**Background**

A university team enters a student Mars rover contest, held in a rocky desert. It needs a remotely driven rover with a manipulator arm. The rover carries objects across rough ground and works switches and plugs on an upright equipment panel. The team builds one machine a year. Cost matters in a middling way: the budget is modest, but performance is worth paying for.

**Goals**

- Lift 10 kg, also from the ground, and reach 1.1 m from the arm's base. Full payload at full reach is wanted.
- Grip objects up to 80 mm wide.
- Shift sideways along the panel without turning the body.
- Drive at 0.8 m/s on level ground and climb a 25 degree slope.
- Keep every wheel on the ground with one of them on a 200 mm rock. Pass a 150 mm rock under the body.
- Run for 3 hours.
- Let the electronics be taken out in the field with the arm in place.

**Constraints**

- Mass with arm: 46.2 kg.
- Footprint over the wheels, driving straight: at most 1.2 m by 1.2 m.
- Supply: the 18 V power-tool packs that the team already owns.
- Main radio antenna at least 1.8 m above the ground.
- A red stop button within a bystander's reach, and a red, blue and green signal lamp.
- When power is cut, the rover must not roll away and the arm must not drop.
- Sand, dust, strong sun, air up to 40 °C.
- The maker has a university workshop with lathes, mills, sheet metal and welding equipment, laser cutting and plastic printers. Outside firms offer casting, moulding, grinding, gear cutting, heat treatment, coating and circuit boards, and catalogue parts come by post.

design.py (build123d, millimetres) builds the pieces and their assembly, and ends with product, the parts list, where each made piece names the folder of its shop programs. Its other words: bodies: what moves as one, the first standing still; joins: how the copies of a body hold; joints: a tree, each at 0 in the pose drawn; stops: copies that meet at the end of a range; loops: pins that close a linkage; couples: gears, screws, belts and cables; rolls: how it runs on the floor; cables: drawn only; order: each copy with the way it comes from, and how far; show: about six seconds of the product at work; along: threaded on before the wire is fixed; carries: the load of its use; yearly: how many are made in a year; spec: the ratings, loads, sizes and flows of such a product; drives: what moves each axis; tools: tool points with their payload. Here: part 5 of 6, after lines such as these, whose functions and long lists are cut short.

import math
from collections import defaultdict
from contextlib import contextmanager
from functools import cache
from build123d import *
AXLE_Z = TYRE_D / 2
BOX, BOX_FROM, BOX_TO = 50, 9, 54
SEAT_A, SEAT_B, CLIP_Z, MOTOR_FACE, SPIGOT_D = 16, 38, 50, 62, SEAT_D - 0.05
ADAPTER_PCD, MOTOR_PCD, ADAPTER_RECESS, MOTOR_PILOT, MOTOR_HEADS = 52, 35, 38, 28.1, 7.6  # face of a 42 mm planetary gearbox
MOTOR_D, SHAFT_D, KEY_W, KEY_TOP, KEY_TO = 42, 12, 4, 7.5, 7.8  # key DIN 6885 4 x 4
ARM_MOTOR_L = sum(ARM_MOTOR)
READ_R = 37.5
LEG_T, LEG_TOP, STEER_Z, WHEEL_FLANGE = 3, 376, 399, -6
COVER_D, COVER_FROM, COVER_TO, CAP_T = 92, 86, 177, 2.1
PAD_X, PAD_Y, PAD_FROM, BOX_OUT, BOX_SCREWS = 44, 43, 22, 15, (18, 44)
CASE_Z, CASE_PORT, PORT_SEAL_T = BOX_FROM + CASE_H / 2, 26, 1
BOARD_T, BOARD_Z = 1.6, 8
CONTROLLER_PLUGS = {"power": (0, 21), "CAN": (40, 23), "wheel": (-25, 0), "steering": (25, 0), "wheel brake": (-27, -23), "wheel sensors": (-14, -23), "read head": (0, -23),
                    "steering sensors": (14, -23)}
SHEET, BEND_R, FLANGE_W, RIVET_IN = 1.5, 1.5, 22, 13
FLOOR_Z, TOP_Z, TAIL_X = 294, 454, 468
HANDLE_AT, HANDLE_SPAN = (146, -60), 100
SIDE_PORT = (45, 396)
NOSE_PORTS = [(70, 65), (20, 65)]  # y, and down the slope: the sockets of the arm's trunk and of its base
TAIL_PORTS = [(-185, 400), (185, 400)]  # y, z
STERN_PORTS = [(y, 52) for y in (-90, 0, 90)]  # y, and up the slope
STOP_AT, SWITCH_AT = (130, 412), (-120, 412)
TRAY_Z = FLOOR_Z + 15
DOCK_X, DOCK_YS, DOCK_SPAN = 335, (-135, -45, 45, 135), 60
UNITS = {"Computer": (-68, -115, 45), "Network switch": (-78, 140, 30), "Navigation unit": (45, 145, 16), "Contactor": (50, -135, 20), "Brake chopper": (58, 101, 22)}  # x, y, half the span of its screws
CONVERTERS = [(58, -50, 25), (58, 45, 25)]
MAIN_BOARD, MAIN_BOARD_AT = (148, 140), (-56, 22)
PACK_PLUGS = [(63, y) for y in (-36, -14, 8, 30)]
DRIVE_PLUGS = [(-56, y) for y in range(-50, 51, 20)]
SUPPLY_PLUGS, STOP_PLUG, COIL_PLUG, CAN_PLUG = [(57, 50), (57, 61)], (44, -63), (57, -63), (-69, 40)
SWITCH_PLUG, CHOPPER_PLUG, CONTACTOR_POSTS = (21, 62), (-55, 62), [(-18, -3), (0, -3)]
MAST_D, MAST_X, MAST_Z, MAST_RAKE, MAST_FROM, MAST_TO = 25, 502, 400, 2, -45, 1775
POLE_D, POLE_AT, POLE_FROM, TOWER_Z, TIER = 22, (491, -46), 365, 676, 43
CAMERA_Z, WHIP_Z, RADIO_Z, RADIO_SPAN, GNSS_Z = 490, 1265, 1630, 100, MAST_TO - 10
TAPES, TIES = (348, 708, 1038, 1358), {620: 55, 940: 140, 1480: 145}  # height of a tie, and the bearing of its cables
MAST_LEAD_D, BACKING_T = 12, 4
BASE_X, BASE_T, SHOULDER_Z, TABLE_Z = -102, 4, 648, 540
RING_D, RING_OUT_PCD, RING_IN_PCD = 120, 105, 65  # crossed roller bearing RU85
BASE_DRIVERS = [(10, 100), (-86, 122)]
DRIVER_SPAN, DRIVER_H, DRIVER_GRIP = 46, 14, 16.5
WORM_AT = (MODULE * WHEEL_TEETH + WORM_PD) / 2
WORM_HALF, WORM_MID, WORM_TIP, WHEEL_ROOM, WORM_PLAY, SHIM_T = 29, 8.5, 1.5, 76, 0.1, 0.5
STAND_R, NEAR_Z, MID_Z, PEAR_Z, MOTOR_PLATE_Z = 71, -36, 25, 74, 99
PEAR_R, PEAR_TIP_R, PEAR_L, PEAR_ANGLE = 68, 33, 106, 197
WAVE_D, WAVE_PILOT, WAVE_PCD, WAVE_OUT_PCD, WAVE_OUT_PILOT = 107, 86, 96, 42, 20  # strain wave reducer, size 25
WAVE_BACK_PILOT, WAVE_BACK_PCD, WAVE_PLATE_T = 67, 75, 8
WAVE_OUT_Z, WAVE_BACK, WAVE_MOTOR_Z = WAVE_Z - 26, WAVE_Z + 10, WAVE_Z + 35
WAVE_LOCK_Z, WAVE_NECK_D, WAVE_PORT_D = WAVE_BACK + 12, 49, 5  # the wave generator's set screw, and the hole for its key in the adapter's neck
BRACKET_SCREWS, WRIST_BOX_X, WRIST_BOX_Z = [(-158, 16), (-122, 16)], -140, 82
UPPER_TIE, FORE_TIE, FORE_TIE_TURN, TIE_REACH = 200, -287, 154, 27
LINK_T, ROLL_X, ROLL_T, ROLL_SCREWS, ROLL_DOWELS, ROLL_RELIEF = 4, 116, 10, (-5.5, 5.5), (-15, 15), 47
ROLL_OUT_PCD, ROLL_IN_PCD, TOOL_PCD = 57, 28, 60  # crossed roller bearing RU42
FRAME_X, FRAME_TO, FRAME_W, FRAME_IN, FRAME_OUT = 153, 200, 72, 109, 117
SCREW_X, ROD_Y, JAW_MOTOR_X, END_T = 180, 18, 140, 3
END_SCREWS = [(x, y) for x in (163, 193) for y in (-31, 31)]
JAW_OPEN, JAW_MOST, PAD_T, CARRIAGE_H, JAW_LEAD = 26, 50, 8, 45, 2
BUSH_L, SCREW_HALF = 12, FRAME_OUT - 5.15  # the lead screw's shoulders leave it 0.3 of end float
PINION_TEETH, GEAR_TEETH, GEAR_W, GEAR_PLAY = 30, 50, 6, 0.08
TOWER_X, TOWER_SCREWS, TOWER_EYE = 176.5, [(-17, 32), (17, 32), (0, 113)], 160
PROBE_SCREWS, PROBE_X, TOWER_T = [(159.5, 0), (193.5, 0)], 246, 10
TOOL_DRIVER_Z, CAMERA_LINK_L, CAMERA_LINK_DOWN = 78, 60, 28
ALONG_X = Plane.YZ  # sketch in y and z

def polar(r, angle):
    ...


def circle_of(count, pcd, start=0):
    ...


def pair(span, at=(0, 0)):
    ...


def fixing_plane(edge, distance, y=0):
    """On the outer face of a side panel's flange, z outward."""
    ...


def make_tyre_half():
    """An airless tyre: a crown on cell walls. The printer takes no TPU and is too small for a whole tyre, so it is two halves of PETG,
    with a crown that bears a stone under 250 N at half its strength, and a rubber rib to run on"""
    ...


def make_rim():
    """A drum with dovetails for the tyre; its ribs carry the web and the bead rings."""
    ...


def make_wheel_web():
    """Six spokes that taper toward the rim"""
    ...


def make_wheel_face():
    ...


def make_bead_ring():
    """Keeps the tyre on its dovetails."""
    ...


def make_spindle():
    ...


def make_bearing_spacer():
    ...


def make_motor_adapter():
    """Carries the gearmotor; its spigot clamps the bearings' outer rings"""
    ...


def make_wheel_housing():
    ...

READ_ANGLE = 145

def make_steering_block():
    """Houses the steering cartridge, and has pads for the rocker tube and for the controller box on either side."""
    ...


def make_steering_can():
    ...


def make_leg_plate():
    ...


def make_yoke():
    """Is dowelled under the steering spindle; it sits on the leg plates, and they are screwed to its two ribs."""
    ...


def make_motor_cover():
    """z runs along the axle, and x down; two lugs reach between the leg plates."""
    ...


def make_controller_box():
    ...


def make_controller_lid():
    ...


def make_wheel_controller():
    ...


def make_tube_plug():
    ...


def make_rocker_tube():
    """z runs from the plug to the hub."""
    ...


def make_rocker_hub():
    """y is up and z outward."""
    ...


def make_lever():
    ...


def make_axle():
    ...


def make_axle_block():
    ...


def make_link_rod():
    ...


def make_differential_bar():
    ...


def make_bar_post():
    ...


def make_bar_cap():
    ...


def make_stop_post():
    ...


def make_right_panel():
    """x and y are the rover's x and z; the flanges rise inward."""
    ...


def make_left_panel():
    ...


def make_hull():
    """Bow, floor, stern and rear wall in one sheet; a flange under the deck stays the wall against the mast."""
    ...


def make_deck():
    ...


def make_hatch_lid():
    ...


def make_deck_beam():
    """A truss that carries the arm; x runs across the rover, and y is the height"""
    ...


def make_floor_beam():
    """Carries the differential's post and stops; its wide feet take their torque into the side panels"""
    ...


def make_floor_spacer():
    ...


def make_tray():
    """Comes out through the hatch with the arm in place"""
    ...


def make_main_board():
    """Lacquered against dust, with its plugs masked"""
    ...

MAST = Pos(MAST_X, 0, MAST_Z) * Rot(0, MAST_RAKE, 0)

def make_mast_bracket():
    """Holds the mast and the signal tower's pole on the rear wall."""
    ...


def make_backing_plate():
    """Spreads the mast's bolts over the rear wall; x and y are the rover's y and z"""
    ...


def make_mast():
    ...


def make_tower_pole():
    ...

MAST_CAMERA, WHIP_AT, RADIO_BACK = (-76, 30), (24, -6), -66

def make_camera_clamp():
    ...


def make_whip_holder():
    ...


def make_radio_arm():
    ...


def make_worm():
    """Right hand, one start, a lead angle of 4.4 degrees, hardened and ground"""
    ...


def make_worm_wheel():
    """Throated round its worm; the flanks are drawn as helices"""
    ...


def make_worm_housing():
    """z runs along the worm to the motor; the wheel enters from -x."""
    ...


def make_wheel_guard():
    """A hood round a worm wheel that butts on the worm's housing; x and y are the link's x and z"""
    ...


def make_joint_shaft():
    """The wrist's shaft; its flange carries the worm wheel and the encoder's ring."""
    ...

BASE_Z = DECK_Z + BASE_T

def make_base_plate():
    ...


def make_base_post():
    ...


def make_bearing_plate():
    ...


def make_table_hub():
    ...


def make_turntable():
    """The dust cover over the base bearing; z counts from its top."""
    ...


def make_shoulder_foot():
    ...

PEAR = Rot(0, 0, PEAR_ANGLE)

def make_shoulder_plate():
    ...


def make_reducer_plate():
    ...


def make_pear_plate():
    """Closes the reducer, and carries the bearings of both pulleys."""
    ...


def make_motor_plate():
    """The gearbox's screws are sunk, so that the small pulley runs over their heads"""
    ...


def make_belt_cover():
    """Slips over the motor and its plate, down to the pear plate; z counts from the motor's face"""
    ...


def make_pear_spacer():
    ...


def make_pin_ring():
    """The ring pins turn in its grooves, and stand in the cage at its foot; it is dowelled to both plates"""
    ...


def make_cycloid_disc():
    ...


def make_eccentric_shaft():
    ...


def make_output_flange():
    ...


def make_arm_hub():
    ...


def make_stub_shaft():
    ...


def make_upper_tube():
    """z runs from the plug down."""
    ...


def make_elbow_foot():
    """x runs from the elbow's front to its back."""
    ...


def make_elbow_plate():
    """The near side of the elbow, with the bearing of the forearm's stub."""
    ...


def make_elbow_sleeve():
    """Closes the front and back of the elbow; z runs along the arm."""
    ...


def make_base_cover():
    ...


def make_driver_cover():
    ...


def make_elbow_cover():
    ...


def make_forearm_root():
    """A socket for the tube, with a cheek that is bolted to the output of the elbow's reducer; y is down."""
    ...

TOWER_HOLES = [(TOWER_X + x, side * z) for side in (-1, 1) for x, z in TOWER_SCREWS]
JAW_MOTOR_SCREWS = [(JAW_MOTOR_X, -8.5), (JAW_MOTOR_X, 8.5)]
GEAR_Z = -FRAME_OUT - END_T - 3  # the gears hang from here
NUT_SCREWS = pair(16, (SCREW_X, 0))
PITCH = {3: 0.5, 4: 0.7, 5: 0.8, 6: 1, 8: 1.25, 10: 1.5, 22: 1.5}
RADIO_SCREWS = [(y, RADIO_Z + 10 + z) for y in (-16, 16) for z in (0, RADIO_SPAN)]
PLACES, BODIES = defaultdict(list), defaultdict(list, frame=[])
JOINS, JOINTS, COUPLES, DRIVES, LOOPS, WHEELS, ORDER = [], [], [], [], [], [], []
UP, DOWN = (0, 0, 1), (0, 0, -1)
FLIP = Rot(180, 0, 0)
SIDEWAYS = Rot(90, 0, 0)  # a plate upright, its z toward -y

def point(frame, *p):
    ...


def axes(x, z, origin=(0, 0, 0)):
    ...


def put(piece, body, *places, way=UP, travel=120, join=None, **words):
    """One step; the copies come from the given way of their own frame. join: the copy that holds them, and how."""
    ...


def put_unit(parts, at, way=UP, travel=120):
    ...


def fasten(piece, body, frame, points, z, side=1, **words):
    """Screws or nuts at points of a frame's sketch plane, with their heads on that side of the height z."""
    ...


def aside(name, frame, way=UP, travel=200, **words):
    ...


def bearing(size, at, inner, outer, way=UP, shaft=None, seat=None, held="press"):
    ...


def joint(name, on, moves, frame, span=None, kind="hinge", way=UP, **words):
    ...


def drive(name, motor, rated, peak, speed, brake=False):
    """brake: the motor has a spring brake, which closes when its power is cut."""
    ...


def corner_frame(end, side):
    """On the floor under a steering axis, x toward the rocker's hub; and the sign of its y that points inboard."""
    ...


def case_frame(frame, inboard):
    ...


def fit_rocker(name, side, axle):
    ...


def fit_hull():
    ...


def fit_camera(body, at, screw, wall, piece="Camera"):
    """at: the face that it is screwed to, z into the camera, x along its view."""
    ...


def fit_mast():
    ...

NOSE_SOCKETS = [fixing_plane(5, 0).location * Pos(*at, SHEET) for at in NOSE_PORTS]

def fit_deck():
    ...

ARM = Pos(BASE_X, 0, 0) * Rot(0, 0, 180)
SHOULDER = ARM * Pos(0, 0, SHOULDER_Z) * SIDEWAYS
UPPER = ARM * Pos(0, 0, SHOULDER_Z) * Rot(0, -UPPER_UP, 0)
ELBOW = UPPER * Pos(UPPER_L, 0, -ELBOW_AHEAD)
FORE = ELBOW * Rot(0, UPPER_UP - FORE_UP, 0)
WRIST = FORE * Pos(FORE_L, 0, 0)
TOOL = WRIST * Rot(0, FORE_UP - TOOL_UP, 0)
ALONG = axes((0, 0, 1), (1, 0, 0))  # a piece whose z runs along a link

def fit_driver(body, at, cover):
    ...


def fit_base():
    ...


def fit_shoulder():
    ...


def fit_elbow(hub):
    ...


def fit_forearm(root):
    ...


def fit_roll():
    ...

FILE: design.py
def fit_gripper():
    back = TOOL * axes((0, 0, 1), (-1, 0, 0), (FRAME_X, 0, TOOL_DRIVER_Z))
    with aside("gripper frame", TOOL, (1, 0, 0), 40):
        frame = put("Gripper frame", "tool", TOOL)
        put("Insert M3", "tool", *[back * Pos(x, y, 0) for x, y in pair(DRIVER_SPAN)], travel=10, join=(frame, "press"))  # heat-set
        fit_driver("tool", back, "Gripper cover")
    fasten("Button screw M4x16", "tool", TOOL * ALONG, circle_of(4, TOOL_PCD, 45), FRAME_X + 6)
    phase, nuts = 180 / GEAR_TEETH, []
    spindle = TOOL * Pos(SCREW_X, 0, 0) * Rot(0, 0, phase)
    with aside("jaws", TOOL, (1, 0, 0), 60):
        screw = put("Lead screw", "jaw screw", spindle)
        for jaw, turn in (("upper jaw", Pos()), ("lower jaw", FLIP)):
            at = TOOL * turn * Pos(0, 0, JAW_OPEN + PAD_T)
            with aside(jaw, at):
                finger = put("Finger", jaw, at)
                put("Finger pad", jaw, at, way=DOWN, travel=20, join=(finger, "glue"))
                for z, way in ((0, DOWN), (CARRIAGE_H - BUSH_L, UP)):
                    put("Guide bush", jaw, *[at * Pos(SCREW_X, y, z) for y in (-ROD_Y, ROD_Y)], way=way, travel=20, join=(finger, "glue"))
                nuts.append(put("Lead nut", jaw, at * Pos(SCREW_X, 0, CARRIAGE_H), travel=20))
                fasten("Tapping screw 2.9x13", jaw, at, NUT_SCREWS, CARRIAGE_H + 3.5)
            joint(jaw, "tool", jaw, at * Pos(SCREW_X, 0, 0), (-JAW_OPEN, JAW_MOST - JAW_OPEN), "slide")
    put("Guide rod", "tool", *[TOOL * Pos(SCREW_X, y, 0.25 - FRAME_OUT) for y in (-ROD_Y, ROD_Y)], travel=250)
    for turn in (Pos(), FLIP):
        _, ring = bearing("686", spindle * turn * Pos(0, 0, SCREW_HALF), "jaw screw", "tool", shaft=screw)
        JOINS.append([ring, frame, "glue"])  # bedded in epoxy, as a printed seat holds no fit
    put("Gripper cap", "tool", TOOL * Pos(0, 0, FRAME_OUT), travel=20)
    fasten("Tapping screw 2.9x13", "tool", TOOL, END_SCREWS, FRAME_OUT + END_T)
    face = TOOL * Pos(JAW_MOTOR_X, 0, -FRAME_OUT)
    with aside("jaw motor", TOOL, DOWN, 80):
        put("Jaw motor plate", "tool", TOOL * Pos(0, 0, -FRAME_OUT - END_T))
        motor = put_unit([("Jaw gearmotor", "tool"), ("Jaw gearmotor shaft", "jaw motor")], face, travel=30)
        fasten("Button screw M3x6", "tool", TOOL, JAW_MOTOR_SCREWS, -FRAME_OUT - END_T, -1)
    gears = []
    for piece, body, at, length, flat in (("Jaw pinion", "jaw motor", TOOL * Pos(JAW_MOTOR_X, 0, 0) * Rot(0, 0, 180), 6, 1.5), ("Jaw gear", "jaw screw", spindle, 8, 2.5)):
        at = at * Pos(0, 0, GEAR_Z) * FLIP
        gears.append(put(piece, body, at, travel=20))
        fasten(f"Set screw M3x{length}", body, at * ALONG_X.location, [(0, 10)], flat + length)
    put("Gear cover", "tool", TOOL, way=DOWN, travel=90)
    fasten("Tapping screw 2.9x16", "tool", TOOL, END_SCREWS, -FRAME_OUT - END_T - 4, -1)
    wall = TOOL * Pos(0, FRAME_W / 2, 0) * SIDEWAYS
    towers = [wall * Pos(TOWER_X, 0, -TOWER_T) * Rot(0, 0, turn) for turn in (0, 180)]
    put("Camera tower", "tool", *towers, way=DOWN, travel=20)
    fasten("Tapping screw 2.9x16", "tool", wall, TOWER_HOLES, -TOWER_T, -1)
    fit_camera("tool", wall * Pos(TOWER_X, TOWER_EYE, 0) * Rot(0, 0, -30), "Cap screw M3x16", TOWER_T)
    link = wall * Pos(TOWER_X, -TOWER_EYE, -TOWER_T - LINK_T) * Rot(0, 0, -CAMERA_LINK_DOWN)
    put("Camera link", "tool", link, way=DOWN, travel=20)
    fasten("Cap screw M3x20", "tool", link, [(0, 0)], 0, -1)
    fasten("Lock nut M3", "tool", link, [(0, 0)], TOWER_T + LINK_T)
    fit_camera("tool", link * Pos(CAMERA_LINK_L, 0, LINK_T) * Rot(0, 0, 80), "Cap screw M3x10", LINK_T)
    with aside("probe", wall, DOWN, 30):
        put("Probe bracket", "tool", wall * Pos(0, 0, -LINK_T))
        put("Rangefinder", "tool", wall * Pos(PROBE_X, 0, -LINK_T) * FLIP, travel=20)
        fasten("Button screw M3x8", "tool", wall, pair(16, (PROBE_X, 0)), 0)
    fasten("Tapping screw 2.9x13", "tool", wall, PROBE_SCREWS, -LINK_T, -1)
    joint("jaw screw", "tool", "jaw screw", spindle)
    joint("jaw motor", "tool", "jaw motor", face)
    COUPLES.append({"follows": "jaw screw", "drive": "upper jaw", "ratio": -360 / JAW_LEAD, "between": [screw, nuts[0]], "unit": True})
    COUPLES.append({"follows": "lower jaw", "drive": "jaw screw", "ratio": -JAW_LEAD / 360, "between": [nuts[1], screw], "unit": True})
    COUPLES.append({"follows": "jaw motor", "drive": "jaw screw", "ratio": -GEAR_TEETH / PINION_TEETH, "between": gears})
    drive("upper jaw", motor, 220, 260, 3.2)  # N at the pads: 0.72 N m at the screw, less the friction of threads and bushes; the driver's current limit holds the peak


rocker_axle = fit_hull()
fit_mast()
fit_deck()
fit_rocker("left", -1, rocker_axle)
fit_rocker("right", 1, rocker_axle)
fit_base()
fit_forearm(fit_elbow(fit_shoulder()))
fit_roll()
fit_gripper()
put("Arm plug", "frame", *NOSE_SOCKETS, travel=20)


# ---------------------------------------------------------------- pieces

def made(material, finish, *names):
    return {name: {"folder": name.lower().replace(" ", "_"), "material": material, "finish": finish} for name in names}


def unit(name, material, finish, grams, **words):
    return {"bought": name, "material": material, "finish": finish, "grams": grams, **words}


def tapped(d, points, z0, z1, plane=Plane.XY, male=False):
    return [{"male": male, "d": d, "pitch": PITCH[d], "from": point(plane.location, x, y, z0), "to": point(plane.location, x, y, z1)} for x, y in points]


def gearmotor(piece, rating, grams):
    """grams: of gearbox, motor and brake together."""
    name = f"brushless planetary gear motor 42 mm 18 V {rating}"
    return {piece: unit(name, "steel", "steel", grams - 35, threads=tapped(4, circle_of(4, MOTOR_PCD), 0, 9)), piece + " shaft": unit(name, "steel", "steel", 35)}


def case(name, finish, grams, half):
    return unit(name, "aluminium", finish, grams, threads=tapped(4, pair(2 * half), 0, 8))


BEARING_GRAMS = {"686": 2.7, "6901": 10, "6902": 16, "6000": 19, "6001": 22, "6004": 69}
SEALED = {"686": "6x13x5", "6901": "12x24x6", "6902": "15x28x7"}  # sand reaches these bearings


def standard(name):
    kinds = {"Cap screw": "ISO4762", "Button screw": "ISO7380", "Sunk screw": "ISO10642", "Tapping screw": "TAPPING", "Set screw": "ISO4026", "Lock nut": "ISO10511", "Thin nut": "ISO4035", "Washer": "ISO7089", "Clinch nut": "CLINCH"}
    kind, _, size = name.rpartition(" ")
    if kind in kinds:
        return {"bought": f"{kinds[kind]} {size}", **({"finish": "blackened steel"} if kind == "Cap screw" else {})}
    if name.startswith("Bearing 6"):
        _, size, ring = name.split()
        grams = round(BEARING_GRAMS[size] * (0.3 if ring == "inner" else 0.7), 1)
        return unit(f"ball bearing {size}-2RS {SEALED[size]}", "steel", "steel", grams) if size in SEALED else {"bought": f"BEARING {size}", "grams": grams}


ALU, SHEET_ALU, HARD_ALU = "aluminium 6061-T6", "aluminium 5052-H32", "aluminium 7075-T6"
WHITE, PALE, CREAM, GREY = "#eeeae4 plastic", "#cfc8ba plastic", "#dcc29c plastic", "#77767a plastic"
BLACK = "#17171a paint"
TOWER = "signal tower 40 mm 24 V, red, blue and green, on a 22 mm pole"
JAW_SCREW = "lead screw Tr8x2, right and left hand, ends turned to 6 mm, with two flanged nuts"
SWITCH = "cam switch 22 mm, on and off, two poles 20 A"
WAVE = "strain wave reducer size 25, 100:1, light housed unit with crossed roller output bearing, input bored 12 with keyway and tapped M4"
WORM_SET = "worm gear set module 2, 34:1, hardened and ground worm, throated aluminium bronze wheel, bored to order"
ARM_CONNECTOR = "circular connector 22 mm IP67, two contacts 30 A and eight for signals"
STOP = "emergency stop button 22 mm, latching, two break contacts 6 A"

PIECES = {
    **made("PETG", CREAM, "Tyre half"),
    **made("rubber NR", CREAM, "Tread ring"),
    **made("PETG", PALE, "Rim", "Wheel face"),
    **made("PETG", "#1c1b1a plastic", "Bead ring"),
    **made("ASA", WHITE, "Motor cover", "Motor cap", "Grease cover", "Controller box", "Controller lid", "Mast bracket", "Camera clamp", "Whip holder", "Radio arm", "Driver cover", "Camera stalk", "Wrist bracket",
           "Wrist cover", "Roll hood", "Gripper frame", "Gear cover", "Finger", "Camera tower", "Wheel guard"),
    **made("ASA", PALE, "Steering can", "Turntable"),
    **made("ASA", GREY, "Elbow sleeve", "Elbow cover", "Belt cover"),
    **made("ASA", "#26201e plastic", "Base cover"),
    "Gripper cover": {"folder": "driver_cover", "material": "ASA", "finish": GREY},
    **made(SHEET_ALU, "aluminium", "Hull", "Deck", "Left panel", "Right panel", "Hatch lid", "Tray", "Gripper cap", "Jaw motor plate"),
    **made(ALU, "aluminium", "Bearing spacer", "Motor adapter", "Rocker tube", "Rocker hub", "Lever", "Axle block", "Differential bar", "Deck beam", "Floor beam", "Tower pole",
           "Base plate", "Bearing plate", "Table hub", "Shoulder foot", "Shoulder plate", "Reducer plate", "Pear plate", "Motor plate", "Pear spacer", "Arm hub", "Elbow foot",
           "Elbow plate", "Elbow drive plate", "Elbow spacer", "Elbow adapter", "Roll block", "Floor spacer", "Backing plate", "Probe bracket"),
    **made(ALU, BLACK, "Wheel housing", "Leg web", "Tube plug", "Link rod", "Bar post", "Bar cap", "Stop post", "Worm housing", "Base post", "Forearm root", "Wrist socket", "Wrist plate"),
    **made(ALU, BLACK, "Mast", "Upper tube", "Forearm tube"),
    **made(HARD_ALU, BLACK, "Leg plate"),
    **made(ALU, "#eeeae4 paint", "Steering block", "Yoke", "Wrist link", "Camera link"),
    **made(HARD_ALU, "aluminium", "Wheel web", "Spindle", "Axle", "Joint shaft", "Pin ring", "Output flange", "Roll hub"),
    **made("alloy steel 42CrMo4", "blackened steel", "Eccentric shaft"),
    **made("bearing steel 100Cr6", "steel", "Cycloid disc"),
    **made("stainless steel 303", "stainless steel", "Stub shaft", "Elbow stub", "Idler stud"),
    **made("brass C360", "brass", "Jaw pinion"),
    **made("acetal (POM)", WHITE, "Jaw gear", "Thrust ring"),
    **made("rubber NR", "black rubber", "Finger pad", "Port seal"),
    **made("stainless steel 303", "stainless steel", "Rod end spacer"),
    **made("FR4", "green", "Wheel controller", "Main board"),
    **{name: standard(name) for name in PLACES if standard(name)},
    "Rivet": {"bought": "RIVET 4x3", "finish": "aluminium"},
    "Insert M3": {"bought": "INSERT M3x4"},
    "Standoff M3": {"bought": "STANDOFF M3x10"},
    "Magnet": unit("encoder magnet NdFeB N35 6x3, diametrically magnetised", "NdFeB", "steel", 0.6),
    "Ring pin": unit("hardened dowel pin ISO 8734 5x40", "steel", "steel", 6.1),
    "Output pin": unit("hardened dowel pin ISO 8734 12x40", "steel", "steel", 35),
    **{f"Dowel {size}": unit(f"hardened dowel pin ISO 8734 {size}", "steel", "steel", grams) for size, grams in (("4x12", 1.2), ("6x14", 3), ("6x20", 4.4))},
    "Roller": unit("hardened steel bush 12x16x14, bore E7", "steel", "steel", 9.5),
    "Guide rod": unit("hardened linear shaft 8 x 233.5", "steel", "steel", 92),
    "Guide bush": unit("PTFE-lined plain bush ISO 3547 8x10x12", "steel", "steel", 2.5),
    "Circlip 20": unit("circlip DIN 471 20x1.2", "spring steel", "blackened steel", 1.3, flexible=True),
    "Circlip 30": unit("circlip DIN 471 30x1.5", "spring steel", "blackened steel", 3.3, flexible=True),
    "Shim": unit("shim rings DIN 988 30x42, picked to 0.5 +-0.3", "steel", "steel", 2.7),
    "Blanking plug": unit("snap-in blanking plug 12 mm", "PE-LD", WHITE, 0.4),
    "Sealing plug": unit("push-in sealing plug 5 mm", "rubber NBR", "black rubber", 0.2),
    "Encoder spacer": unit("round spacer 3.2x6x5", "aluminium", "aluminium", 0.3),
    "Lip seal": unit("radial shaft seal 26x37x7", "rubber NBR", "black rubber", 7),
    "Grommet": unit("cable grommet 15x22", "rubber EPDM", "black rubber", 2),
    "Bearing 7004 inner": unit("angular contact ball bearing 7004-2RS 20x42x12", "steel", "steel", 19),
    "Bearing 7004 outer": unit("angular contact ball bearing 7004-2RS 20x42x12", "steel", "steel", 45),
    "Bearing NA4903 inner": unit("needle roller bearing NA4903 17x30x13", "steel", "steel", 14),
    "Bearing NA4903 outer": unit("needle roller bearing NA4903 17x30x13", "steel", "steel", 23),
    "Bearing F6805 inner": unit("flanged ball bearing F6805-2RS 25x37x7", "steel", "steel", 8),
    "Bearing F6805 outer": unit("flanged ball bearing F6805-2RS 25x37x7", "steel", "steel", 16),
    "Bearing F6906 inner": unit("flanged ball bearing F6906-2RS 30x47x9", "steel", "steel", 16),
    "Bearing F6906 outer": unit("flanged ball bearing F6906-2RS 30x47x9", "steel", "steel", 34),
    "Bearing F6810 inner": unit("flanged ball bearing F6810-2RS 50x65x7", "steel", "steel", 20),
    "Bearing F6810 outer": unit("flanged ball bearing F6810-2RS 50x65x7", "steel", "steel", 36),
    "Base bearing outer": unit("crossed roller bearing RU85 55x120x15", "steel", "steel", 600),
    "Base bearing inner": unit("crossed roller bearing RU85 55x120x15", "steel", "steel", 400, threads=tapped(5, circle_of(8, RING_IN_PCD, 22.5), 15, 0)),
    "Roll bearing outer": unit("crossed roller bearing RU42 20x70x12, sealed on both sides", "steel", "steel", 205),
    "Roll bearing inner": unit("crossed roller bearing RU42 20x70x12, sealed on both sides", "steel", "steel", 85, threads=tapped(3, circle_of(6, ROLL_IN_PCD, 30), 12, 0)),
    "Rod end": unit("rod end ISO 12240-4 M8, male, with dry PTFE liner", "steel", "zinc steel", 26, threads=tapped(8, [(0, 0)], 17, 42, ALONG_X, True)),
    "Rod end ball": unit("rod end ISO 12240-4 M8, male, with dry PTFE liner", "steel", "steel", 9),
    "Bumper": unit("rubber sleeve 22x34x22", "rubber NR", "black rubber", 13),
    "Tray damper": unit("rubber bobbin 15x15 M4", "rubber NR", "black rubber", 7, threads=tapped(4, [(0, 0)], 15, 9) + tapped(4, [(0, 0)], 0, 6)),
    **gearmotor("Wheel gearmotor", "100 W 5600 rpm 91:1 with Hall sensors and power-off brake", 670),
    **gearmotor("Steering gearmotor", "70 W 4900 rpm 156:1 with Hall sensors", 600),
    **gearmotor("Base gearmotor", "100 W 5600 rpm 26:1 with Hall sensors and power-off brake", 570),
    **gearmotor("Shoulder gearmotor", "100 W 5600 rpm 26:1 with Hall sensors and power-off brake", 570),
    **gearmotor("Elbow gearmotor", "100 W 5600 rpm 15:1 with Hall sensors and power-off brake", 570),
    **gearmotor("Wrist gearmotor", "100 W 5600 rpm 26:1 with Hall sensors and power-off brake", 570),
    "Elbow reducer": unit(WAVE, "aluminium", "aluminium", 560, threads=tapped(5, circle_of(4, WAVE_BACK_PCD, 45), WAVE_BACK, WAVE_BACK - 11)),
    "Elbow reducer output": unit(WAVE, "steel", "steel", 400, threads=tapped(8, circle_of(8, WAVE_OUT_PCD), WAVE_OUT_Z, WAVE_OUT_Z + 12)),
    "Elbow reducer input": unit(WAVE, "steel", "steel", 140, threads=tapped(4, [(0, WAVE_LOCK_Z)], 13, KEY_TO, ALONG_X)),
    "Worm": unit(WORM_SET, "steel", "steel", 220),
    "Worm wheel": unit(WORM_SET, "bronze", "bronze", 290),
    "Roll gearmotor": unit("DC worm gear motor 5840 18 V 25 W 290:1 with absolute output encoder", "zinc", "#8c8c90 paint", 340),
    "Roll gearmotor shaft": unit("DC worm gear motor 5840 18 V 25 W 290:1 with absolute output encoder", "steel", "steel", 14),
    "Jaw gearmotor": unit("DC gear motor 25 mm 18 V 12 W 47:1 with encoder", "steel", "steel", 100, threads=tapped(3, [(0, y) for _, y in JAW_MOTOR_SCREWS], 0, 5)),
    "Jaw gearmotor shaft": unit("DC gear motor 25 mm 18 V 12 W 47:1 with encoder", "steel", "steel", 3),
    "Lead screw": unit(JAW_SCREW, "stainless steel", "stainless steel", 85),
    "Lead nut": unit(JAW_SCREW, "brass", "brass", 12),
    "Rangefinder": unit("USB laser rangefinder 5 V, class 1", "plastic", "black plastic", 20, threads=tapped(3, pair(16), 0, 5.5)),
    "Big pulley": unit("timing pulley 5MGT 60 teeth, for a 15 mm belt", "aluminium", "aluminium", 115),
    "Small pulley": unit("flanged timing pulley 5MGT 20 teeth, for a 15 mm belt", "aluminium", "aluminium", 26),
    "Belt": unit("timing belt 425-5MGT-15", "rubber CR", "black rubber", 26),
    "Encoder": unit("absolute magnetic encoder 26 mm 5 V", "plastic", "black plastic", 10),
    "Elbow encoder": unit("absolute magnetic encoder 52 mm 5 V", "plastic", "black plastic", 30),
    "Magnet ring": unit("encoder magnet ring 54x60x6", "steel", "#3a3a3c paint", 18),
    "Read head": unit("absolute encoder read head 5 V", "plastic", "black plastic", 5),
    "Motor driver": unit("two-channel CAN driver for brushless and brushed motors, 24 V 2 x 20 A, with current limit and separately fed brake outputs", "aluminium", BLACK, 55),
    "Harness hub": unit("junction box for power 30 A and CAN, with USB hub 5 V", "plastic", "black plastic", 40),
    "Camera": unit("USB camera 5 V, 24 mm cube", "plastic", WHITE, 20, threads=tapped(3, [(0, 0)], 0, 7)),
    "Mast camera": unit("network camera, PoE 24 V 2 W, 24 mm cube", "plastic", WHITE, 25, threads=tapped(3, [(0, 0)], 0, 7)),
    "Computer": case("embedded computer 12 V 40 W with CAN, USB, contact inputs and 24 V outputs", "#3a3a3c paint", 600, UNITS["Computer"][2]),
    "Network switch": case("Ethernet switch with PoE, 5 ports, 24 V", "#3a3a3c paint", 170, UNITS["Network switch"][2]),
    "Navigation unit": case("GNSS receiver with inertial unit 5 V", "#b02a20 paint", 50, UNITS["Navigation unit"][2]),
    "Converter": case("DC-DC converter 9-36 V in, 12 or 24 V out, 100 W", "aluminium", 160, CONVERTERS[0][2]),
    "Contactor": case("DC contactor 150 A, coil 18 V", "black plastic", 190, UNITS["Contactor"][2]),
    "Brake chopper": case("brake chopper 23 V with resistor, 50 W, 300 W for 10 s", "aluminium", 90, UNITS["Brake chopper"][2]),
    "Arm socket": unit(ARM_CONNECTOR, "plastic", "black plastic", 14, threads=tapped(22, [(0, 0)], 0, -18, male=True) + tapped(22, [(0, 0)], 3, 13, male=True)),
    "Arm socket nut": unit("lock nut M22x1.5 for a panel connector", "plastic", "black plastic", 2, threads=tapped(22, [(0, 0)], -SHEET, -SHEET - 5)),
    "Arm plug": unit("cable plug for " + ARM_CONNECTOR, "plastic", "black plastic", 22, threads=tapped(22, [(0, 0)], 3, 14)),
    "Battery": unit("power tool battery 18 V 5 Ah lithium-ion with protection and thermistor", "plastic", "#23402e plastic", 630),
    "Battery dock": unit("slide dock for power tool battery, with blade contacts 40 A", "plastic", "black plastic", 70, threads=tapped(4, pair(DOCK_SPAN), 0, 8)),
    "Handle": unit("bow handle 100 mm M4", "aluminium", "#3a3a3c paint", 18, threads=tapped(4, pair(HANDLE_SPAN), 0, 8)),
    "Stop button": unit(STOP, "plastic", "#c0281e plastic", 25, threads=tapped(22, [(0, 0)], 0, -14, male=True)),
    "Stop contacts": unit(STOP, "plastic", "black plastic", 35, threads=tapped(22, [(0, 0)], -SHEET, -16)),
    "Switch knob": unit(SWITCH, "plastic", "black plastic", 15, threads=tapped(22, [(0, 0)], 0, -14, male=True)),
    "Switch contacts": unit(SWITCH, "plastic", "black plastic", 45, threads=tapped(22, [(0, 0)], -SHEET, -16)),
    "Tower base": unit(TOWER, "plastic", WHITE, 70, threads=tapped(4, [(0, 12)], -21, -POLE_D / 2, ALONG_X)),
    "Green lamp": unit(TOWER, "plastic", "#12905e plastic", 30),
    "Blue lamp": unit(TOWER, "plastic", "#14508c plastic", 30),
    "Red lamp": unit(TOWER, "plastic", "#8c1620 plastic", 30),
    "Tower cap": unit(TOWER, "plastic", WHITE, 10),
    "Whip antenna": unit("whip antenna 2.4 GHz with knuckle", "plastic", "black plastic", 22, threads=tapped(6, [(0, 0)], 0, -16, male=True)),
    "GNSS antenna": unit("active helical GNSS antenna 28 mm with bulkhead stud", "plastic", "black plastic", 25, threads=tapped(6, [(0, 0)], 0, -16, male=True)),
    "Radio": unit("outdoor radio 2.4 GHz with panel antenna and a socket for a second, PoE 24 V 8 W, second Ethernet port with PoE", "plastic", WHITE, 300, threads=tapped(4, RADIO_SCREWS, RADIO_BACK, RADIO_BACK - 9, ALONG_X)),
    "Mast cap": unit("ribbed tube insert 25 x 1.5", "plastic", "black plastic", 3),
    "Tape wrap": unit("cloth tape, wound", "fabric", "#9a9a9c plastic", 4),
    "Mast tie": unit("cable tie 5 x 200", "PA6", "black plastic", 1, flexible=True),
    "Tube tie": unit("cable tie 5 x 200", "PA6", "black plastic", 1, flexible=True),
}


# ---------------------------------------------------------------- cables

# Rails
#   PACK   18 V, 360 Wh: four packs, each through a 30 A fuse and an ideal diode, so that none can charge another; 120 A at most
#   BRAKE  18 V: PACK through a 5 A fuse, the main switch's second pole and the stop button's first contact, to the contactor's coil and every brake; no motor can feed it, and every brake closes when it drops
#          eight brakes of 8 W and the coil take about 4 A; drivers and wheel controllers switch each brake from this rail
#   DRIVE  18 V: PACK through the 150 A contactor. The brake chopper holds it under 23 V
#          the stop button's second contact goes to the computer, which stops the drives over CAN, since wheels that roll downhill keep DRIVE alive
#          25 A fuses and XT60 plugs to the four corners (20 A peak each), the arm's base (19 A) and its trunk (23 A); the computer holds their sum to 100 A
#          beside each XT60 a small three-pole plug takes the harness's BRAKE core and CAN pair
#   ON     18 V: PACK through a 15 A fuse and the main switch; a 10 A fuse to each converter: 12 V 8 A for the computer, 24 V 4 A for network switch, radio and signal tower
# Leads that are not red and black pairs are one sleeve round their cores, all poles among them. Each harness carries DRIVE, BRAKE and CAN; the arm's trunk carries USB too
#   the arm unplugs at the two sockets in the nose; behind the trunk's socket a USB lead goes to the computer
#   wheel and steering motors (13 and 7 A peak, leads of 3 x 1 mm2), their Hall sensors, wheel brake, steering read head: the corner's wheel controller
#   base and shoulder motors (9 A peak), their Hall sensors and brakes: second base driver; base and shoulder encoders: first base driver
#   elbow motor (8 A peak), its Hall sensors and brake, elbow encoder: elbow driver, on the loop from the harness hub
#   the hub joins DRIVE, CAN and USB only; beside it the trunk's BRAKE core is spliced to those of the elbow's loop and the thin forearm harness
#   wrist and roll motors (9 and 3 A peak), wrist brake and read head: wrist driver, on the thin forearm harness
#   jaw motor (2 A peak): gripper driver; it, the rangefinder and both gripper cameras hang on the grey forearm harness; arm camera: harness hub
#   radio: PoE from the network switch, in the first grey mast lead; mast camera: the radio's second Ethernet port; whip: the radio's antenna socket
#   GNSS antenna: coax to the navigation unit, in the second grey mast lead; navigation unit: computer
#   signal tower: a core to each lamp and a common one, from the computer's outputs, which the 24 V converter feeds

CABLES = []
GREY_LEAD, BLACK_LEAD, RED_LEAD, PINK_LEAD = "#a9a7a4 plastic", "black rubber", "#b8241c plastic", "#d8b4b4 plastic"
ROVER = Pos()


def cable(d, finish, *legs):
    """Each leg is a body, a frame and points in that frame."""
    stops = [(body, Vector(point(frame, *p))) for body, frame, points in legs for p in points]
    ways = [(b - a).normalized() for (_, a), (_, b) in zip(stops, stops[1:])]
    ways = [(a + b).normalized() for a, b in zip(ways[:1] + ways, ways + ways[-1:])]
    CABLES.append({"d": d, "finish": finish, "through": [[body, [round(v, 2) for v in p], [round(v, 3) for v in way]] for (body, p), way in zip(stops, ways)]})


def hull(*points):
    return "frame", ROVER, points


def plugged(at, rise=14):
    """Straight up from a plug of the main board."""
    return "frame", Pos(*MAIN_BOARD_AT, TRAY_Z + 10 + BOARD_T), [(*at, 0), (*at, rise)]


def port(frame, at, reach=14):
    return "frame", frame * Pos(*at), [(0, 0, -reach), (0, 0, reach)]

def wire_hull():
    top = TRAY_Z + SHEET
    for y, at in zip(DOCK_YS, PACK_PLUGS):
        for finish, side in ((RED_LEAD, -1), (BLACK_LEAD, 1)):
            way = [(34, at[1] + 22, 366), (100, (y + at[1] + 22) / 2, 352), (185, y, 302), (240, y, 299), (DOCK_X - 46, y, 299)]
            cable(4.5, finish, plugged((at[0] + 3.6 * side, at[1])), ("frame", Pos(0, 3 * side, 0), way))
    for at, x in zip(CONTACTOR_POSTS, (39, 61)):
        cable(8, RED_LEAD, plugged(at, 30), hull((x - 90, -25, 386), (-8, x / 2 - 108, 398), (x - 8, -130, top + 88), (x, -135, top + 66)))
    cable(4, RED_LEAD, plugged(CHOPPER_PLUG), hull((-80, 96, 362), (5, 101, 350), (20, 101, top + 14), (30, 101, top + 12)))
    cable(3, BLACK_LEAD, plugged(COIL_PLUG), hull((8, -60, 355), (25, -95, 335), (35, -113, top + 6)))
    cable(4, BLACK_LEAD, plugged(STOP_PLUG), hull((10, -20, 385), (120, 60, 385), (220, 90, 378), (385, 92, 378), (405, 115, 400), (TAIL_X - 42, *STOP_AT)))
    cable(3, GREY_LEAD, hull((-8, -70, top + 40), (12, -68, top + 46), (40, -24, 390), (120, 58, 391), (220, 90, 384), (382, 90, 385), (400, 112, 408), (TAIL_X - 42, STOP_AT[0], STOP_AT[1] + 8)))  # second stop contact
    cable(6, RED_LEAD, plugged(SWITCH_PLUG), hull((-10, 70, 378), (120, -50, 378), (220, -90, 364), (385, -90, 364), (405, -108, 400), (TAIL_X - 42, *SWITCH_AT)))
    cable(4, BLACK_LEAD, hull((TAIL_X - 32, STOP_AT[0] - 20, STOP_AT[1]), (TAIL_X - 36, 0, STOP_AT[1] - 8), (TAIL_X - 32, SWITCH_AT[0] + 20, SWITCH_AT[1])))
    for at, (x, y, _) in zip(SUPPLY_PLUGS, CONVERTERS[::-1]):
        cable(4, RED_LEAD, plugged(at), hull((at[0] - 36, at[1] + 14, 368), (x - 15, y + 15, 364), (x - 20, y, top + 28)))
    cable(4, BLACK_LEAD, hull((23, -70, top + 10), (10, -80, top + 12), (2, -92, top + 14), (-8, -96, top + 14)))
    cable(4, BLACK_LEAD, hull((58, 73, top + 24), (50, 88, top + 26), (10, 114, top + 24), (-33, 118, top + 16)))
    cable(3, BLACK_LEAD, hull((58, 17, top + 24), (56, 2, top + 26), (54, -24, top + 34), (44, -70, top + 35), (-8, -82, top + 35)))  # 24 V for the computer's outputs
    cable(3, GREY_LEAD, plugged(CAN_PLUG), hull((-105, 60, 365), (-112, -20, 362), (-112, -59, top + 35)))
    cable(5, GREY_LEAD, hull((-123, 140, top + 12), (-150, 120, top + 16), (-158, 0, top + 20), (-150, -95, top + 20), (-128, -115, top + 20)))
    cable(3.5, BLACK_LEAD, hull((68, 145, top + 8), (98, 128, top + 8), (105, 0, top + 8), (85, -92, top + 8), (20, -100, top + 28), (-8, -105, top + 30)))


def wire_corner(name, rocker, end, side, plug):
    frame, inboard = corner_frame(end, side)
    box = frame * Pos(-BOX_OUT, inboard * (PAD_Y + CASE_PORT), STEER_Z + CASE_Z)  # in the middle of its four slots
    y = MAIN_BOARD_AT[1] + plug[1]

    def socket(which, d, rise=0):
        return rocker, case_frame(frame, inboard) * Pos(*CONTROLLER_PLUGS[which]), [(0, 0, BOARD_Z + BOARD_T + d / 2 + rise)]

    if end < 0:
        cable(12, GREY_LEAD, plugged(plug), hull((-70, y + side * 30, 392), (10, side * 130, 396), (SIDE_PORT[0], side * 205, SIDE_PORT[1]), (SIDE_PORT[0], side * 245, SIDE_PORT[1]), (72, side * 315, 404)),
              (rocker, ROVER, [(80, side * 356, 442), (42, side * 362, 474), (-25, side * 360, 470), (-80, side * 358, 446), (-200, side * 355, 440)]), (rocker, box, [(100, 0, 6), (64, 0, 5)]), socket("power", 12))
    else:
        cable(12, GREY_LEAD, plugged(plug), hull((-75, y + side * 20, 385), (60, side * 110, 392), (200, side * 192, 400), (400, side * 186, 400)), port(ALONG_X.offset(TAIL_X).location, TAIL_PORTS[side > 0]),
              hull((535, side * 215, 410), (558, side * 280, 440)), (rocker, ROVER, [(520, side * 338, 492), (450, side * 351, 521)]), (rocker, box, [(-10, 0, 55), (-6, 0, 30)]), socket("power", 12))
    cable(2.5, GREY_LEAD, socket("power", 2.5, 12), socket("CAN", 2.5, 6))  # the harness's CAN pair and its BRAKE core
    cable(2.5, GREY_LEAD, socket("steering", 2.5, 10), socket("steering sensors", 2.5, 6))  # the Hall cores of the steering lead
    cable(6, BLACK_LEAD, socket("steering", 6), (rocker, box, [(7, 0, 30), (7, 0, 55)]), (rocker, frame, [(-4, inboard * 64, 528), (0, inboard * 40, 544), (0, inboard * MOTOR_D / 2, 544)]))
    way = [(-46, 38, 403), (-40, 58, 400)] if inboard > 0 else [(-50, 27, 404), (-61, 10, 404), (-60, -30, 403), (-42, -60, 400)]
    cable(3, BLACK_LEAD, (rocker, frame, [(*polar(READ_R + 6.5, READ_ANGLE), 404), *way]), (rocker, box, [(-8, 0, -40), (0, 0, -28)]), socket("read head", 3))
    for which, d, finish, x, dy, dz in (("wheel", 6, RED_LEAD, 0.5, -1.8, -6), ("wheel brake", 3.5, BLACK_LEAD, 0, 3, -5), ("wheel sensors", 3, GREY_LEAD, 3.5, 1.6, -10)):
        cable(d, finish, socket(which, d), (rocker, box * Pos(0, dy, dz), [(55, 0, 0), (78, 0, 0), (130, inboard * 16, -6), (178, inboard * 18, -20), (186, 0, -48)]),
              (f"{name} leg", frame * Pos(x, dy, 0), [(146, inboard * 36, 358), (138, inboard * 8, 310), (152, 0, 250), (COVER_TO - 17, 0, 212), (COVER_TO - 17, 0, AXLE_Z + 19)]))


def wire_mast():
    stern, radio, top = fixing_plane(2, 0).location, RADIO_Z - 15, TRAY_Z + SHEET
    tied = lambda z, side: (*polar((MAST_D + MAST_LEAD_D) / 2, TIES[z] + 19 * side), z)
    low, middle, high = TIES
    ways = [([(488, 5, 270), (530, 12, 258), (583, 18, 325), (586, 20, 426), (556, 20, 505)],
             [(31, 20, 219), (18, 16, 320), (21, 20, 480), tied(low, -1), (6, 22, 768), tied(middle, -1), (-20, 24, 1156), (-20, 24, 1350), (-13, 20, 1440), tied(high, -1), (-66, 22, 1560), (-85, 22, radio)]),
            ([(502, 82, 284), (582, 66, 277), (645, 50, 350), (626, 40, 451), (573, 35, 540)],
             [(30, 34, 225), (8, 32, 350), (4, 36, 480), (4, 34, 540), tied(low, 1), (-7, 26, 768), (-15, 17, 880), tied(middle, 1), (-31, 13, 1156), (-32, 13, 1350), tied(high, 1), (-22, 26, 1560), (4, 34, 1610)])]
    starts = [[(-33, 135, top + 14), (15, 135, top + 34)], [(68, 154, top + 9), (82, 152, top + 16)]]
    for k, (loop, rise) in enumerate(ways):
        y = STERN_PORTS[k + 1][0]
        cable(MAST_LEAD_D, GREY_LEAD, hull(*starts[k], (112, 105 + 22 * k, 345), (170, y + 12, 348), (225, y, 348), (260, y, 348), (370, y, 350), (395, y, 350)), port(stern, STERN_PORTS[k + 1]), hull(*loop), ("frame", MAST, rise))
    x, y = POLE_AT[0], POLE_AT[1] - 6
    cable(4, BLACK_LEAD, ("frame", MAST, [(4, 34, 1610), (22, 26, 1660), (26, 2, 1715), (*WHIP_AT, GNSS_Z - 20), (*WHIP_AT, GNSS_Z - 6)]))
    for k, finish in enumerate((RED_LEAD, BLACK_LEAD) * 2):
        way = [(-8, -160, top + 30), (60, -172, top + 25), (150, -130, 335), (205, -91, 345), (250, -90, 346), (395, -90, 350)]
        loop = [(475, -88, 312), (530, -74, 350), (556, -66, 450), (560, -60, 512), (574, -56, 490), (570, -54, 400), (535, -52, 328), (x + 8, y, 318), (x, y, 335), (x, y, 370), (x, y, TOWER_Z + 25)]
        lane = Pos(0, 1.6 * (k - 1.5), 0)
        cable(1.5, finish, ("frame", lane, way), port(lane * stern, STERN_PORTS[0]), ("frame", lane, loop))
    cable(8, GREY_LEAD, ("frame", MAST, [(-64, -9, CAMERA_Z + 15), (-48, -14, 525), (-68, -12, 580), (-58, -8, 665), (-38, -6, 768), (-22, -6, 893), (-21, -18, 1100), (-26, -24, 1280), (-40, -22, 1450), (-82, -20, 1560), (-85, -20, radio)]))
    cable(4, BLACK_LEAD, ("frame", MAST, [(*WHIP_AT, WHIP_Z - 6), (*WHIP_AT, WHIP_Z - 16), (25, -6, 1215), (27, -2, 1160), (16, 12, 1125), (2, 19, 1160), (-10, 32, 1270), (-40, 40, 1450), (-100, 32, 1560), (-102, 30, radio)]))


def wire_arm():
    base, case, (y, _), (trunk, feed) = ARM * Pos(0, 0, BASE_Z), SHOULDER * PEAR, NOSE_PORTS[0], NOSE_SOCKETS
    (x1, y1), (x2, y2) = BASE_DRIVERS
    for socket, plug, way in ((feed, DRIVE_PLUGS[2], (-150, 16, 368)), (trunk, DRIVE_PLUGS[3], (-150, 56, 368))):
        cable(8, BLACK_LEAD, plugged(plug, 24), hull(way), ("frame", socket, [(0, 0, -44), (0, 0, -18)]))
    cable(4, GREY_LEAD, ("frame", trunk, [(7, 0, -18), (7, 0, -36)]), hull((-186, 40, 352), (-172, -60, 340), (-146, -130, TRAY_Z + 24), (-128, -135, TRAY_Z + 22)))
    cable(10, BLACK_LEAD, ("frame", feed, [(0, 0, 42), (0, 0, 58)]), ("frame", base, [(186, 8, 16), (150, 50, 12), (100, 84, 8), (72, y1 + 4, 6), (x1 + 28, y1 + 4, 6)]))
    cable(6, BLACK_LEAD, ("frame", base, [(x1 - 28, y1 + 3, 7), (x1 - 34, y1 + 4, 7), (x2 + 34, y2 - 4, 7), (x2 + 28, y2 - 3, 7)]))
    cable(3, GREY_LEAD, ("frame", base, [(0, -13, 4), (10, -22, 4), (26, -12, 4), (36, -1, 4), (54, 6, 4), (74, 40, 3), (74, 90, 3), (55, y1 - 4, 3), (x1 + 28, y1 - 4, 3)]))
    cable(6, BLACK_LEAD, ("frame", base, [(x2 - 28, y2 - 3, 7), (x2 - 40, y2 - 4, 7), (-144, 95, 17), (-144, WORM_AT + 16, BOX / 2)]))
    cable(6, BLACK_LEAD, ("frame", base, [(x2 - 28, y2 + 3, 7), (x2 - 45, y2 + 3, 6), (-170, 70, 5), (-165, -50, 5), (-70, -150, 6), (10, -160, 10), (70, -150, 30)]), ("turret", ARM, [(62, -165, 540), (0, -195, 560), (-70, -245, 595)]),
          ("turret", case, [(PEAR_L, 0, 232), (PEAR_L, 0, MOTOR_PLATE_Z + 4 + ARM_MOTOR_L)]))
    cable(5, BLACK_LEAD, ("frame", base, [(x1 + 28, y1, 12), (60, y1 + 2, 13)]), hull((-270, -92, 455), (-354, -70, 452), (-402, -60, 510), (-389, -60, 573), (-325, -60, 589)),
          ("turret", ROVER, [(-240, -56, 574), (-170, -46, 566), (-118, -41, 600), (BASE_X, -40, SHOULDER_Z - 13)]))
    cable(14, BLACK_LEAD, ("frame", trunk, [(0, 0, 42), (0, 0, 58)]), hull((-292, y, 498)),
          ("turret", ROVER, [(-236, y + 6, 542), (-186, 126, 552), (-122, 148, 554), (-82, 105, 554), (-112, 56, 552), (-180, 45, 555), (-208, 14, 578), (-220, 2, 612)]),
          ("upper arm", UPPER, [(42, -6, -70), (110, -28, -12), (UPPER_TIE, -TIE_REACH, 0), (272, -40, 0)]), ("upper arm", ELBOW, [(-160, -42, 24), (-128, -42, 24)]))
    cable(12, BLACK_LEAD, ("upper arm", ELBOW, [(-72, -42, 39), (-56, -43, 50), (-18, -36, 78), (20, 2, 103), (62, 38, 104), (102, 44, 62), (97, 44, 11), (52, 44, -36), (-20, 44, -54), (-70, 40, -40), (-84, 38, -12), (-84, 38, 4)]))
    end = -WAVE_MOTOR_Z - ARM_MOTOR_L
    cable(5, BLACK_LEAD, ("upper arm", ELBOW, [(-128, 38, 21), (-150, 38, 19), (-186, 34, -8), (-204, 0, -22), (-176, -36, -18), (-110, -70, -12), (-50, end + 44, -4), (-32, end + 28, 0), (-MOTOR_D / 2, end + 24, 0)]))
    cable(3, RED_LEAD, ("upper arm", ELBOW, [(-128, 38, 27), (-142, 38, 26), (-148, 40, -8), (-132, 18, -28), (-108, -20, -26), (-84, -70, -18), (-48, end + 26, -6), (-32, end + 8, 0), (1 - MOTOR_D / 2, end + 6, 0)]))
    cable(3, RED_LEAD, ("upper arm", ELBOW, [(-20, 37, 17), (-40, 38, 24), (-72, 38, 24)]))
    cable(3.5, BLACK_LEAD, ("upper arm", ELBOW, [(-72, -46, 29), (-56, -52, 30), (-8, -62, 40), (36, -60, 22), (58, -48, -22)]), ("forearm", FORE, [(54, -24, 76), (54, 1, 125), (46, 1, 172), (52, 2, 186), (60, 9, 186), (64.5, 13, 184)]))
    cable(7, BLACK_LEAD, ("upper arm", ELBOW, [(-72, -44, 21), (-54, -58, 17), (-42, -108, -4), (-26, -146, -34)]), ("forearm", FORE, [(70, -132, 4), (106, -60, 14), (148, -16, 31)]),
          ("forearm", WRIST, [(-310, -4, 43), (-265, -4, 70), (-225, -3.5, 87), (-195, -3.2, 89), (WRIST_BOX_X - 28, -3.2, 89)]))
    cable(6, BLACK_LEAD, ("forearm", WRIST, [(WRIST_BOX_X - 28, 3.6, 89), (-196, 3.6, 89), (-217, 5, 68), (-196, 0, WORM_AT), (WORM_MID - MOTOR_FACE - ARM_MOTOR_L, 0, WORM_AT)]))
    cable(4, PINK_LEAD, ("forearm", WRIST, [(WRIST_BOX_X + 28, 4, 84.5), (-88, 5, 84.5), (-80, 22, 80), (-76, 38, 66), (-72, 38, 10), (-92, 38, -24), (-116, 40, -18), (-150, 40, -4), (-178, 36, 30), (-176, 14, WORM_AT),
                                            (WORM_MID - MOTOR_FACE - ARM_MOTOR_L, 10, WORM_AT)]))
    cable(3, RED_LEAD, ("forearm", WRIST, [(-44, -21, 0), (-62, -21, 4), (-76, -22.6, 28), (-76, -22.8, 45), (-76, -22.6, 62), (-78, -12, 81), (-90, -5, 84), (WRIST_BOX_X + 28, -5, 84)]))
    cable(12, GREY_LEAD, ("forearm", WRIST, [(WRIST_BOX_X + 28, 0, 90), (-90, 1, 90), (-60, 32, 82), (-56, 50, 30), (-34, 50, -36)]),
          ("wrist", TOOL, [(12, 52, -80), (68, 60, -64), (98, 78, -12), (102, 66, 30), (102, 33, 37), (102, 0, 27)]))
    z, tied = TOOL_DRIVER_Z + 10, polar(TIE_REACH - 1, FORE_TIE_TURN + 90)
    cable(12, GREY_LEAD, ("upper arm", ELBOW, [(-72, -42, 9), (-62, -62, 2), (-58, -114, -15), (-50, -146, -56)]), ("forearm", FORE, [(101, -126, -28), (120, -74, -26), (150, -35, -26)]),
          ("forearm", WRIST, [(FORE_TIE, *tied), (-203, -26, -42), (-100, -30, -46), (-35, -34, -56)]),
          ("wrist", TOOL, [(16, -36, -103), (62, -50, -90), (88, -95, -45)]), ("tool", TOOL, [(104, -128, 20), (128, -108, 74), (145, -56, z), (146, -20, z)]))
    for finish, x, dz, points in ((RED_LEAD, 143, -3, [(140, 52, 45), (137, 48, -15), (138, 20, -42), (JAW_MOTOR_X, 2, -46), (JAW_MOTOR_X, 0, -55)]),
                                  (BLACK_LEAD, 149, -3, [(160, 52, 62), (185, 52, 14), (215, 49, 0), (PROBE_X - 15, 49, 0)]),
                                  (BLACK_LEAD, 149, 3, [(144, 42, 118), (142, 32, 158), (154, 26, 171), (166, 25, 166)]),
                                  (BLACK_LEAD, 143, 3, [(134, 52, 70), (132, 58, 0), (140, 54, -110), (176, 54, -180), (210, 38, -210), (227.4, 35, -200)])):
        way = [(x, 20, z + dz), (x, 30, z + dz), *points]
        cable(2 if finish == RED_LEAD else 3, finish, ("tool", TOOL, way))
        if finish == RED_LEAD:
            cable(2, BLACK_LEAD, ("tool", TOOL * Pos(0, 2, 0), way[:1]), ("tool", TOOL * Pos(0, 2.2, 2.2), way[1:-1]), ("tool", TOOL * Pos(0, 3, 0), way[-1:]))


wire_hull()
for (where, end), (hand, side), plug in zip([("front", -1), ("rear", 1), ("rear", 1), ("front", -1)], [("left", -1)] * 2 + [("right", 1)] * 2, DRIVE_PLUGS[:2] + DRIVE_PLUGS[4:]):
    wire_corner(f"{where} {hand}", f"{hand} rocker", end, side, plug)
wire_mast()
wire_arm()

if __name__ == "__main__":
    assembly = Compound(children=[
        *[at * make_hull() for at in PLACES["Hull"]],  # Hull
        *[at * make_floor_spacer() for at in PLACES["Floor spacer"]],  # Floor spacer
        *[at * make_floor_beam() for at in PLACES["Floor beam"]],  # Floor beam
        *[at * make_bar_post() for at in PLACES["Bar post"]],  # Bar post
        *[at * make_stop_post() for at in PLACES["Stop post"]],  # Stop post
        *[at * make_left_panel() for at in PLACES["Left panel"]],  # Left panel
        *[at * make_axle_block() for at in PLACES["Axle block"]],  # Axle block
        *[at * make_right_panel() for at in PLACES["Right panel"]],  # Right panel
        *[at * make_differential_bar() for at in PLACES["Differential bar"]],  # Differential bar
        *[at * make_bar_cap() for at in PLACES["Bar cap"]],  # Bar cap
        *[at * make_deck_beam() for at in PLACES["Deck beam"]],  # Deck beam
        *[at * make_axle() for at in PLACES["Axle"]],  # Axle
        *[at * make_mast_bracket() for at in PLACES["Mast bracket"]],  # Mast bracket
        *[at * make_mast() for at in PLACES["Mast"]],  # Mast
        *[at * make_tower_pole() for at in PLACES["Tower pole"]],  # Tower pole
        *[at * make_backing_plate() for at in PLACES["Backing plate"]],  # Backing plate
        *[at * make_camera_clamp() for at in PLACES["Camera clamp"]],  # Camera clamp
        *[at * make_whip_holder() for at in PLACES["Whip holder"]],  # Whip holder
        *[at * make_radio_arm() for at in PLACES["Radio arm"]],  # Radio arm
        *[at * make_deck() for at in PLACES["Deck"]],  # Deck
        *[at * make_tray() for at in PLACES["Tray"]],  # Tray
        *[at * make_main_board() for at in PLACES["Main board"]],  # Main board
        *[at * make_hatch_lid() for at in PLACES["Hatch lid"]],  # Hatch lid
        *[at * make_rocker_hub() for at in PLACES["Rocker hub"]],  # Rocker hub
        *[at * make_lever() for at in PLACES["Lever"]],  # Lever
        *[at * make_rocker_tube() for at in PLACES["Rocker tube"]],  # Rocker tube
        *[at * make_steering_block() for at in PLACES["Steering block"]],  # Steering block
        *[at * make_bearing_spacer() for at in PLACES["Bearing spacer"]],  # Bearing spacer
        *[at * make_spindle() for at in PLACES["Spindle"]],  # Spindle
        *[at * make_motor_adapter() for at in PLACES["Motor adapter"]],  # Motor adapter
        *[at * make_tube_plug() for at in PLACES["Tube plug"]],  # Tube plug
        *[at * make_steering_can() for at in PLACES["Steering can"]],  # Steering can
        *[at * make_controller_box() for at in PLACES["Controller box"]],  # Controller box
        *[at * make_wheel_controller() for at in PLACES["Wheel controller"]],  # Wheel controller
        *[at * make_controller_lid() for at in PLACES["Controller lid"]],  # Controller lid
        *[at * make_yoke() for at in PLACES["Yoke"]],  # Yoke
        *[at * make_leg_plate() for at in PLACES["Leg plate"]],  # Leg plate
        *[at * make_wheel_housing() for at in PLACES["Wheel housing"]],  # Wheel housing
        *[at * make_motor_cover() for at in PLACES["Motor cover"]],  # Motor cover
        *[at * make_rim() for at in PLACES["Rim"]],  # Rim
        *[at * make_wheel_web() for at in PLACES["Wheel web"]],  # Wheel web
        *[at * make_tyre_half() for at in PLACES["Tyre half"]],  # Tyre half
        *[at * make_bead_ring() for at in PLACES["Bead ring"]],  # Bead ring
        *[at * make_wheel_face() for at in PLACES["Wheel face"]],  # Wheel face
        *[at * make_link_rod() for at in PLACES["Link rod"]],  # Link rod
        *[at * make_base_plate() for at in PLACES["Base plate"]],  # Base plate
        *[at * make_worm_housing() for at in PLACES["Worm housing"]],  # Worm housing
        *[at * make_worm() for at in PLACES["Worm"]],  # Worm
        *[at * make_base_cover() for at in PLACES["Base cover"]],  # Base cover
        *[at * make_driver_cover() for at in PLACES["Driver cover"]],  # Driver cover
        *[at * make_bearing_plate() for at in PLACES["Bearing plate"]],  # Bearing plate
        *[at * make_table_hub() for at in PLACES["Table hub"]],  # Table hub
        *[at * make_worm_wheel() for at in PLACES["Worm wheel"]],  # Worm wheel
        *[at * make_wheel_guard() for at in PLACES["Wheel guard"]],  # Wheel guard
        *[at * make_base_post() for at in PLACES["Base post"]],  # Base post
        *[at * make_turntable() for at in PLACES["Turntable"]],  # Turntable
        *[at * make_shoulder_foot() for at in PLACES["Shoulder foot"]],  # Shoulder foot
        *[at * make_reducer_plate() for at in PLACES["Reducer plate"]],  # Reducer plate
        *[at * make_output_flange() for at in PLACES["Output flange"]],  # Output flange
        *[at * make_pin_ring() for at in PLACES["Pin ring"]],  # Pin ring
        *[at * make_cycloid_disc() for at in PLACES["Cycloid disc"]],  # Cycloid disc
        *[at * make_eccentric_shaft() for at in PLACES["Eccentric shaft"]],  # Eccentric shaft
        *[at * make_pear_plate() for at in PLACES["Pear plate"]],  # Pear plate
        *[at * make_pear_spacer() for at in PLACES["Pear spacer"]],  # Pear spacer
        *[at * make_motor_plate() for at in PLACES["Motor plate"]],  # Motor plate
        *[at * make_belt_cover() for at in PLACES["Belt cover"]],  # Belt cover
        *[at * make_arm_hub() for at in PLACES["Arm hub"]],  # Arm hub
        *[at * make_stub_shaft() for at in PLACES["Stub shaft"]],  # Stub shaft
        *[at * make_shoulder_plate() for at in PLACES["Shoulder plate"]],  # Shoulder plate
        *[at * make_upper_tube() for at in PLACES["Upper tube"]],  # Upper tube
        *[at * make_joint_shaft() for at in PLACES["Joint shaft"]],  # Joint shaft
        *[at * make_forearm_root() for at in PLACES["Forearm root"]],  # Forearm root
        *[at * make_elbow_plate() for at in PLACES["Elbow plate"]],  # Elbow plate
        *[at * make_elbow_sleeve() for at in PLACES["Elbow sleeve"]],  # Elbow sleeve
        *[at * make_elbow_foot() for at in PLACES["Elbow foot"]],  # Elbow foot
        *[at * make_elbow_cover() for at in PLACES["Elbow cover"]],  # Elbow cover
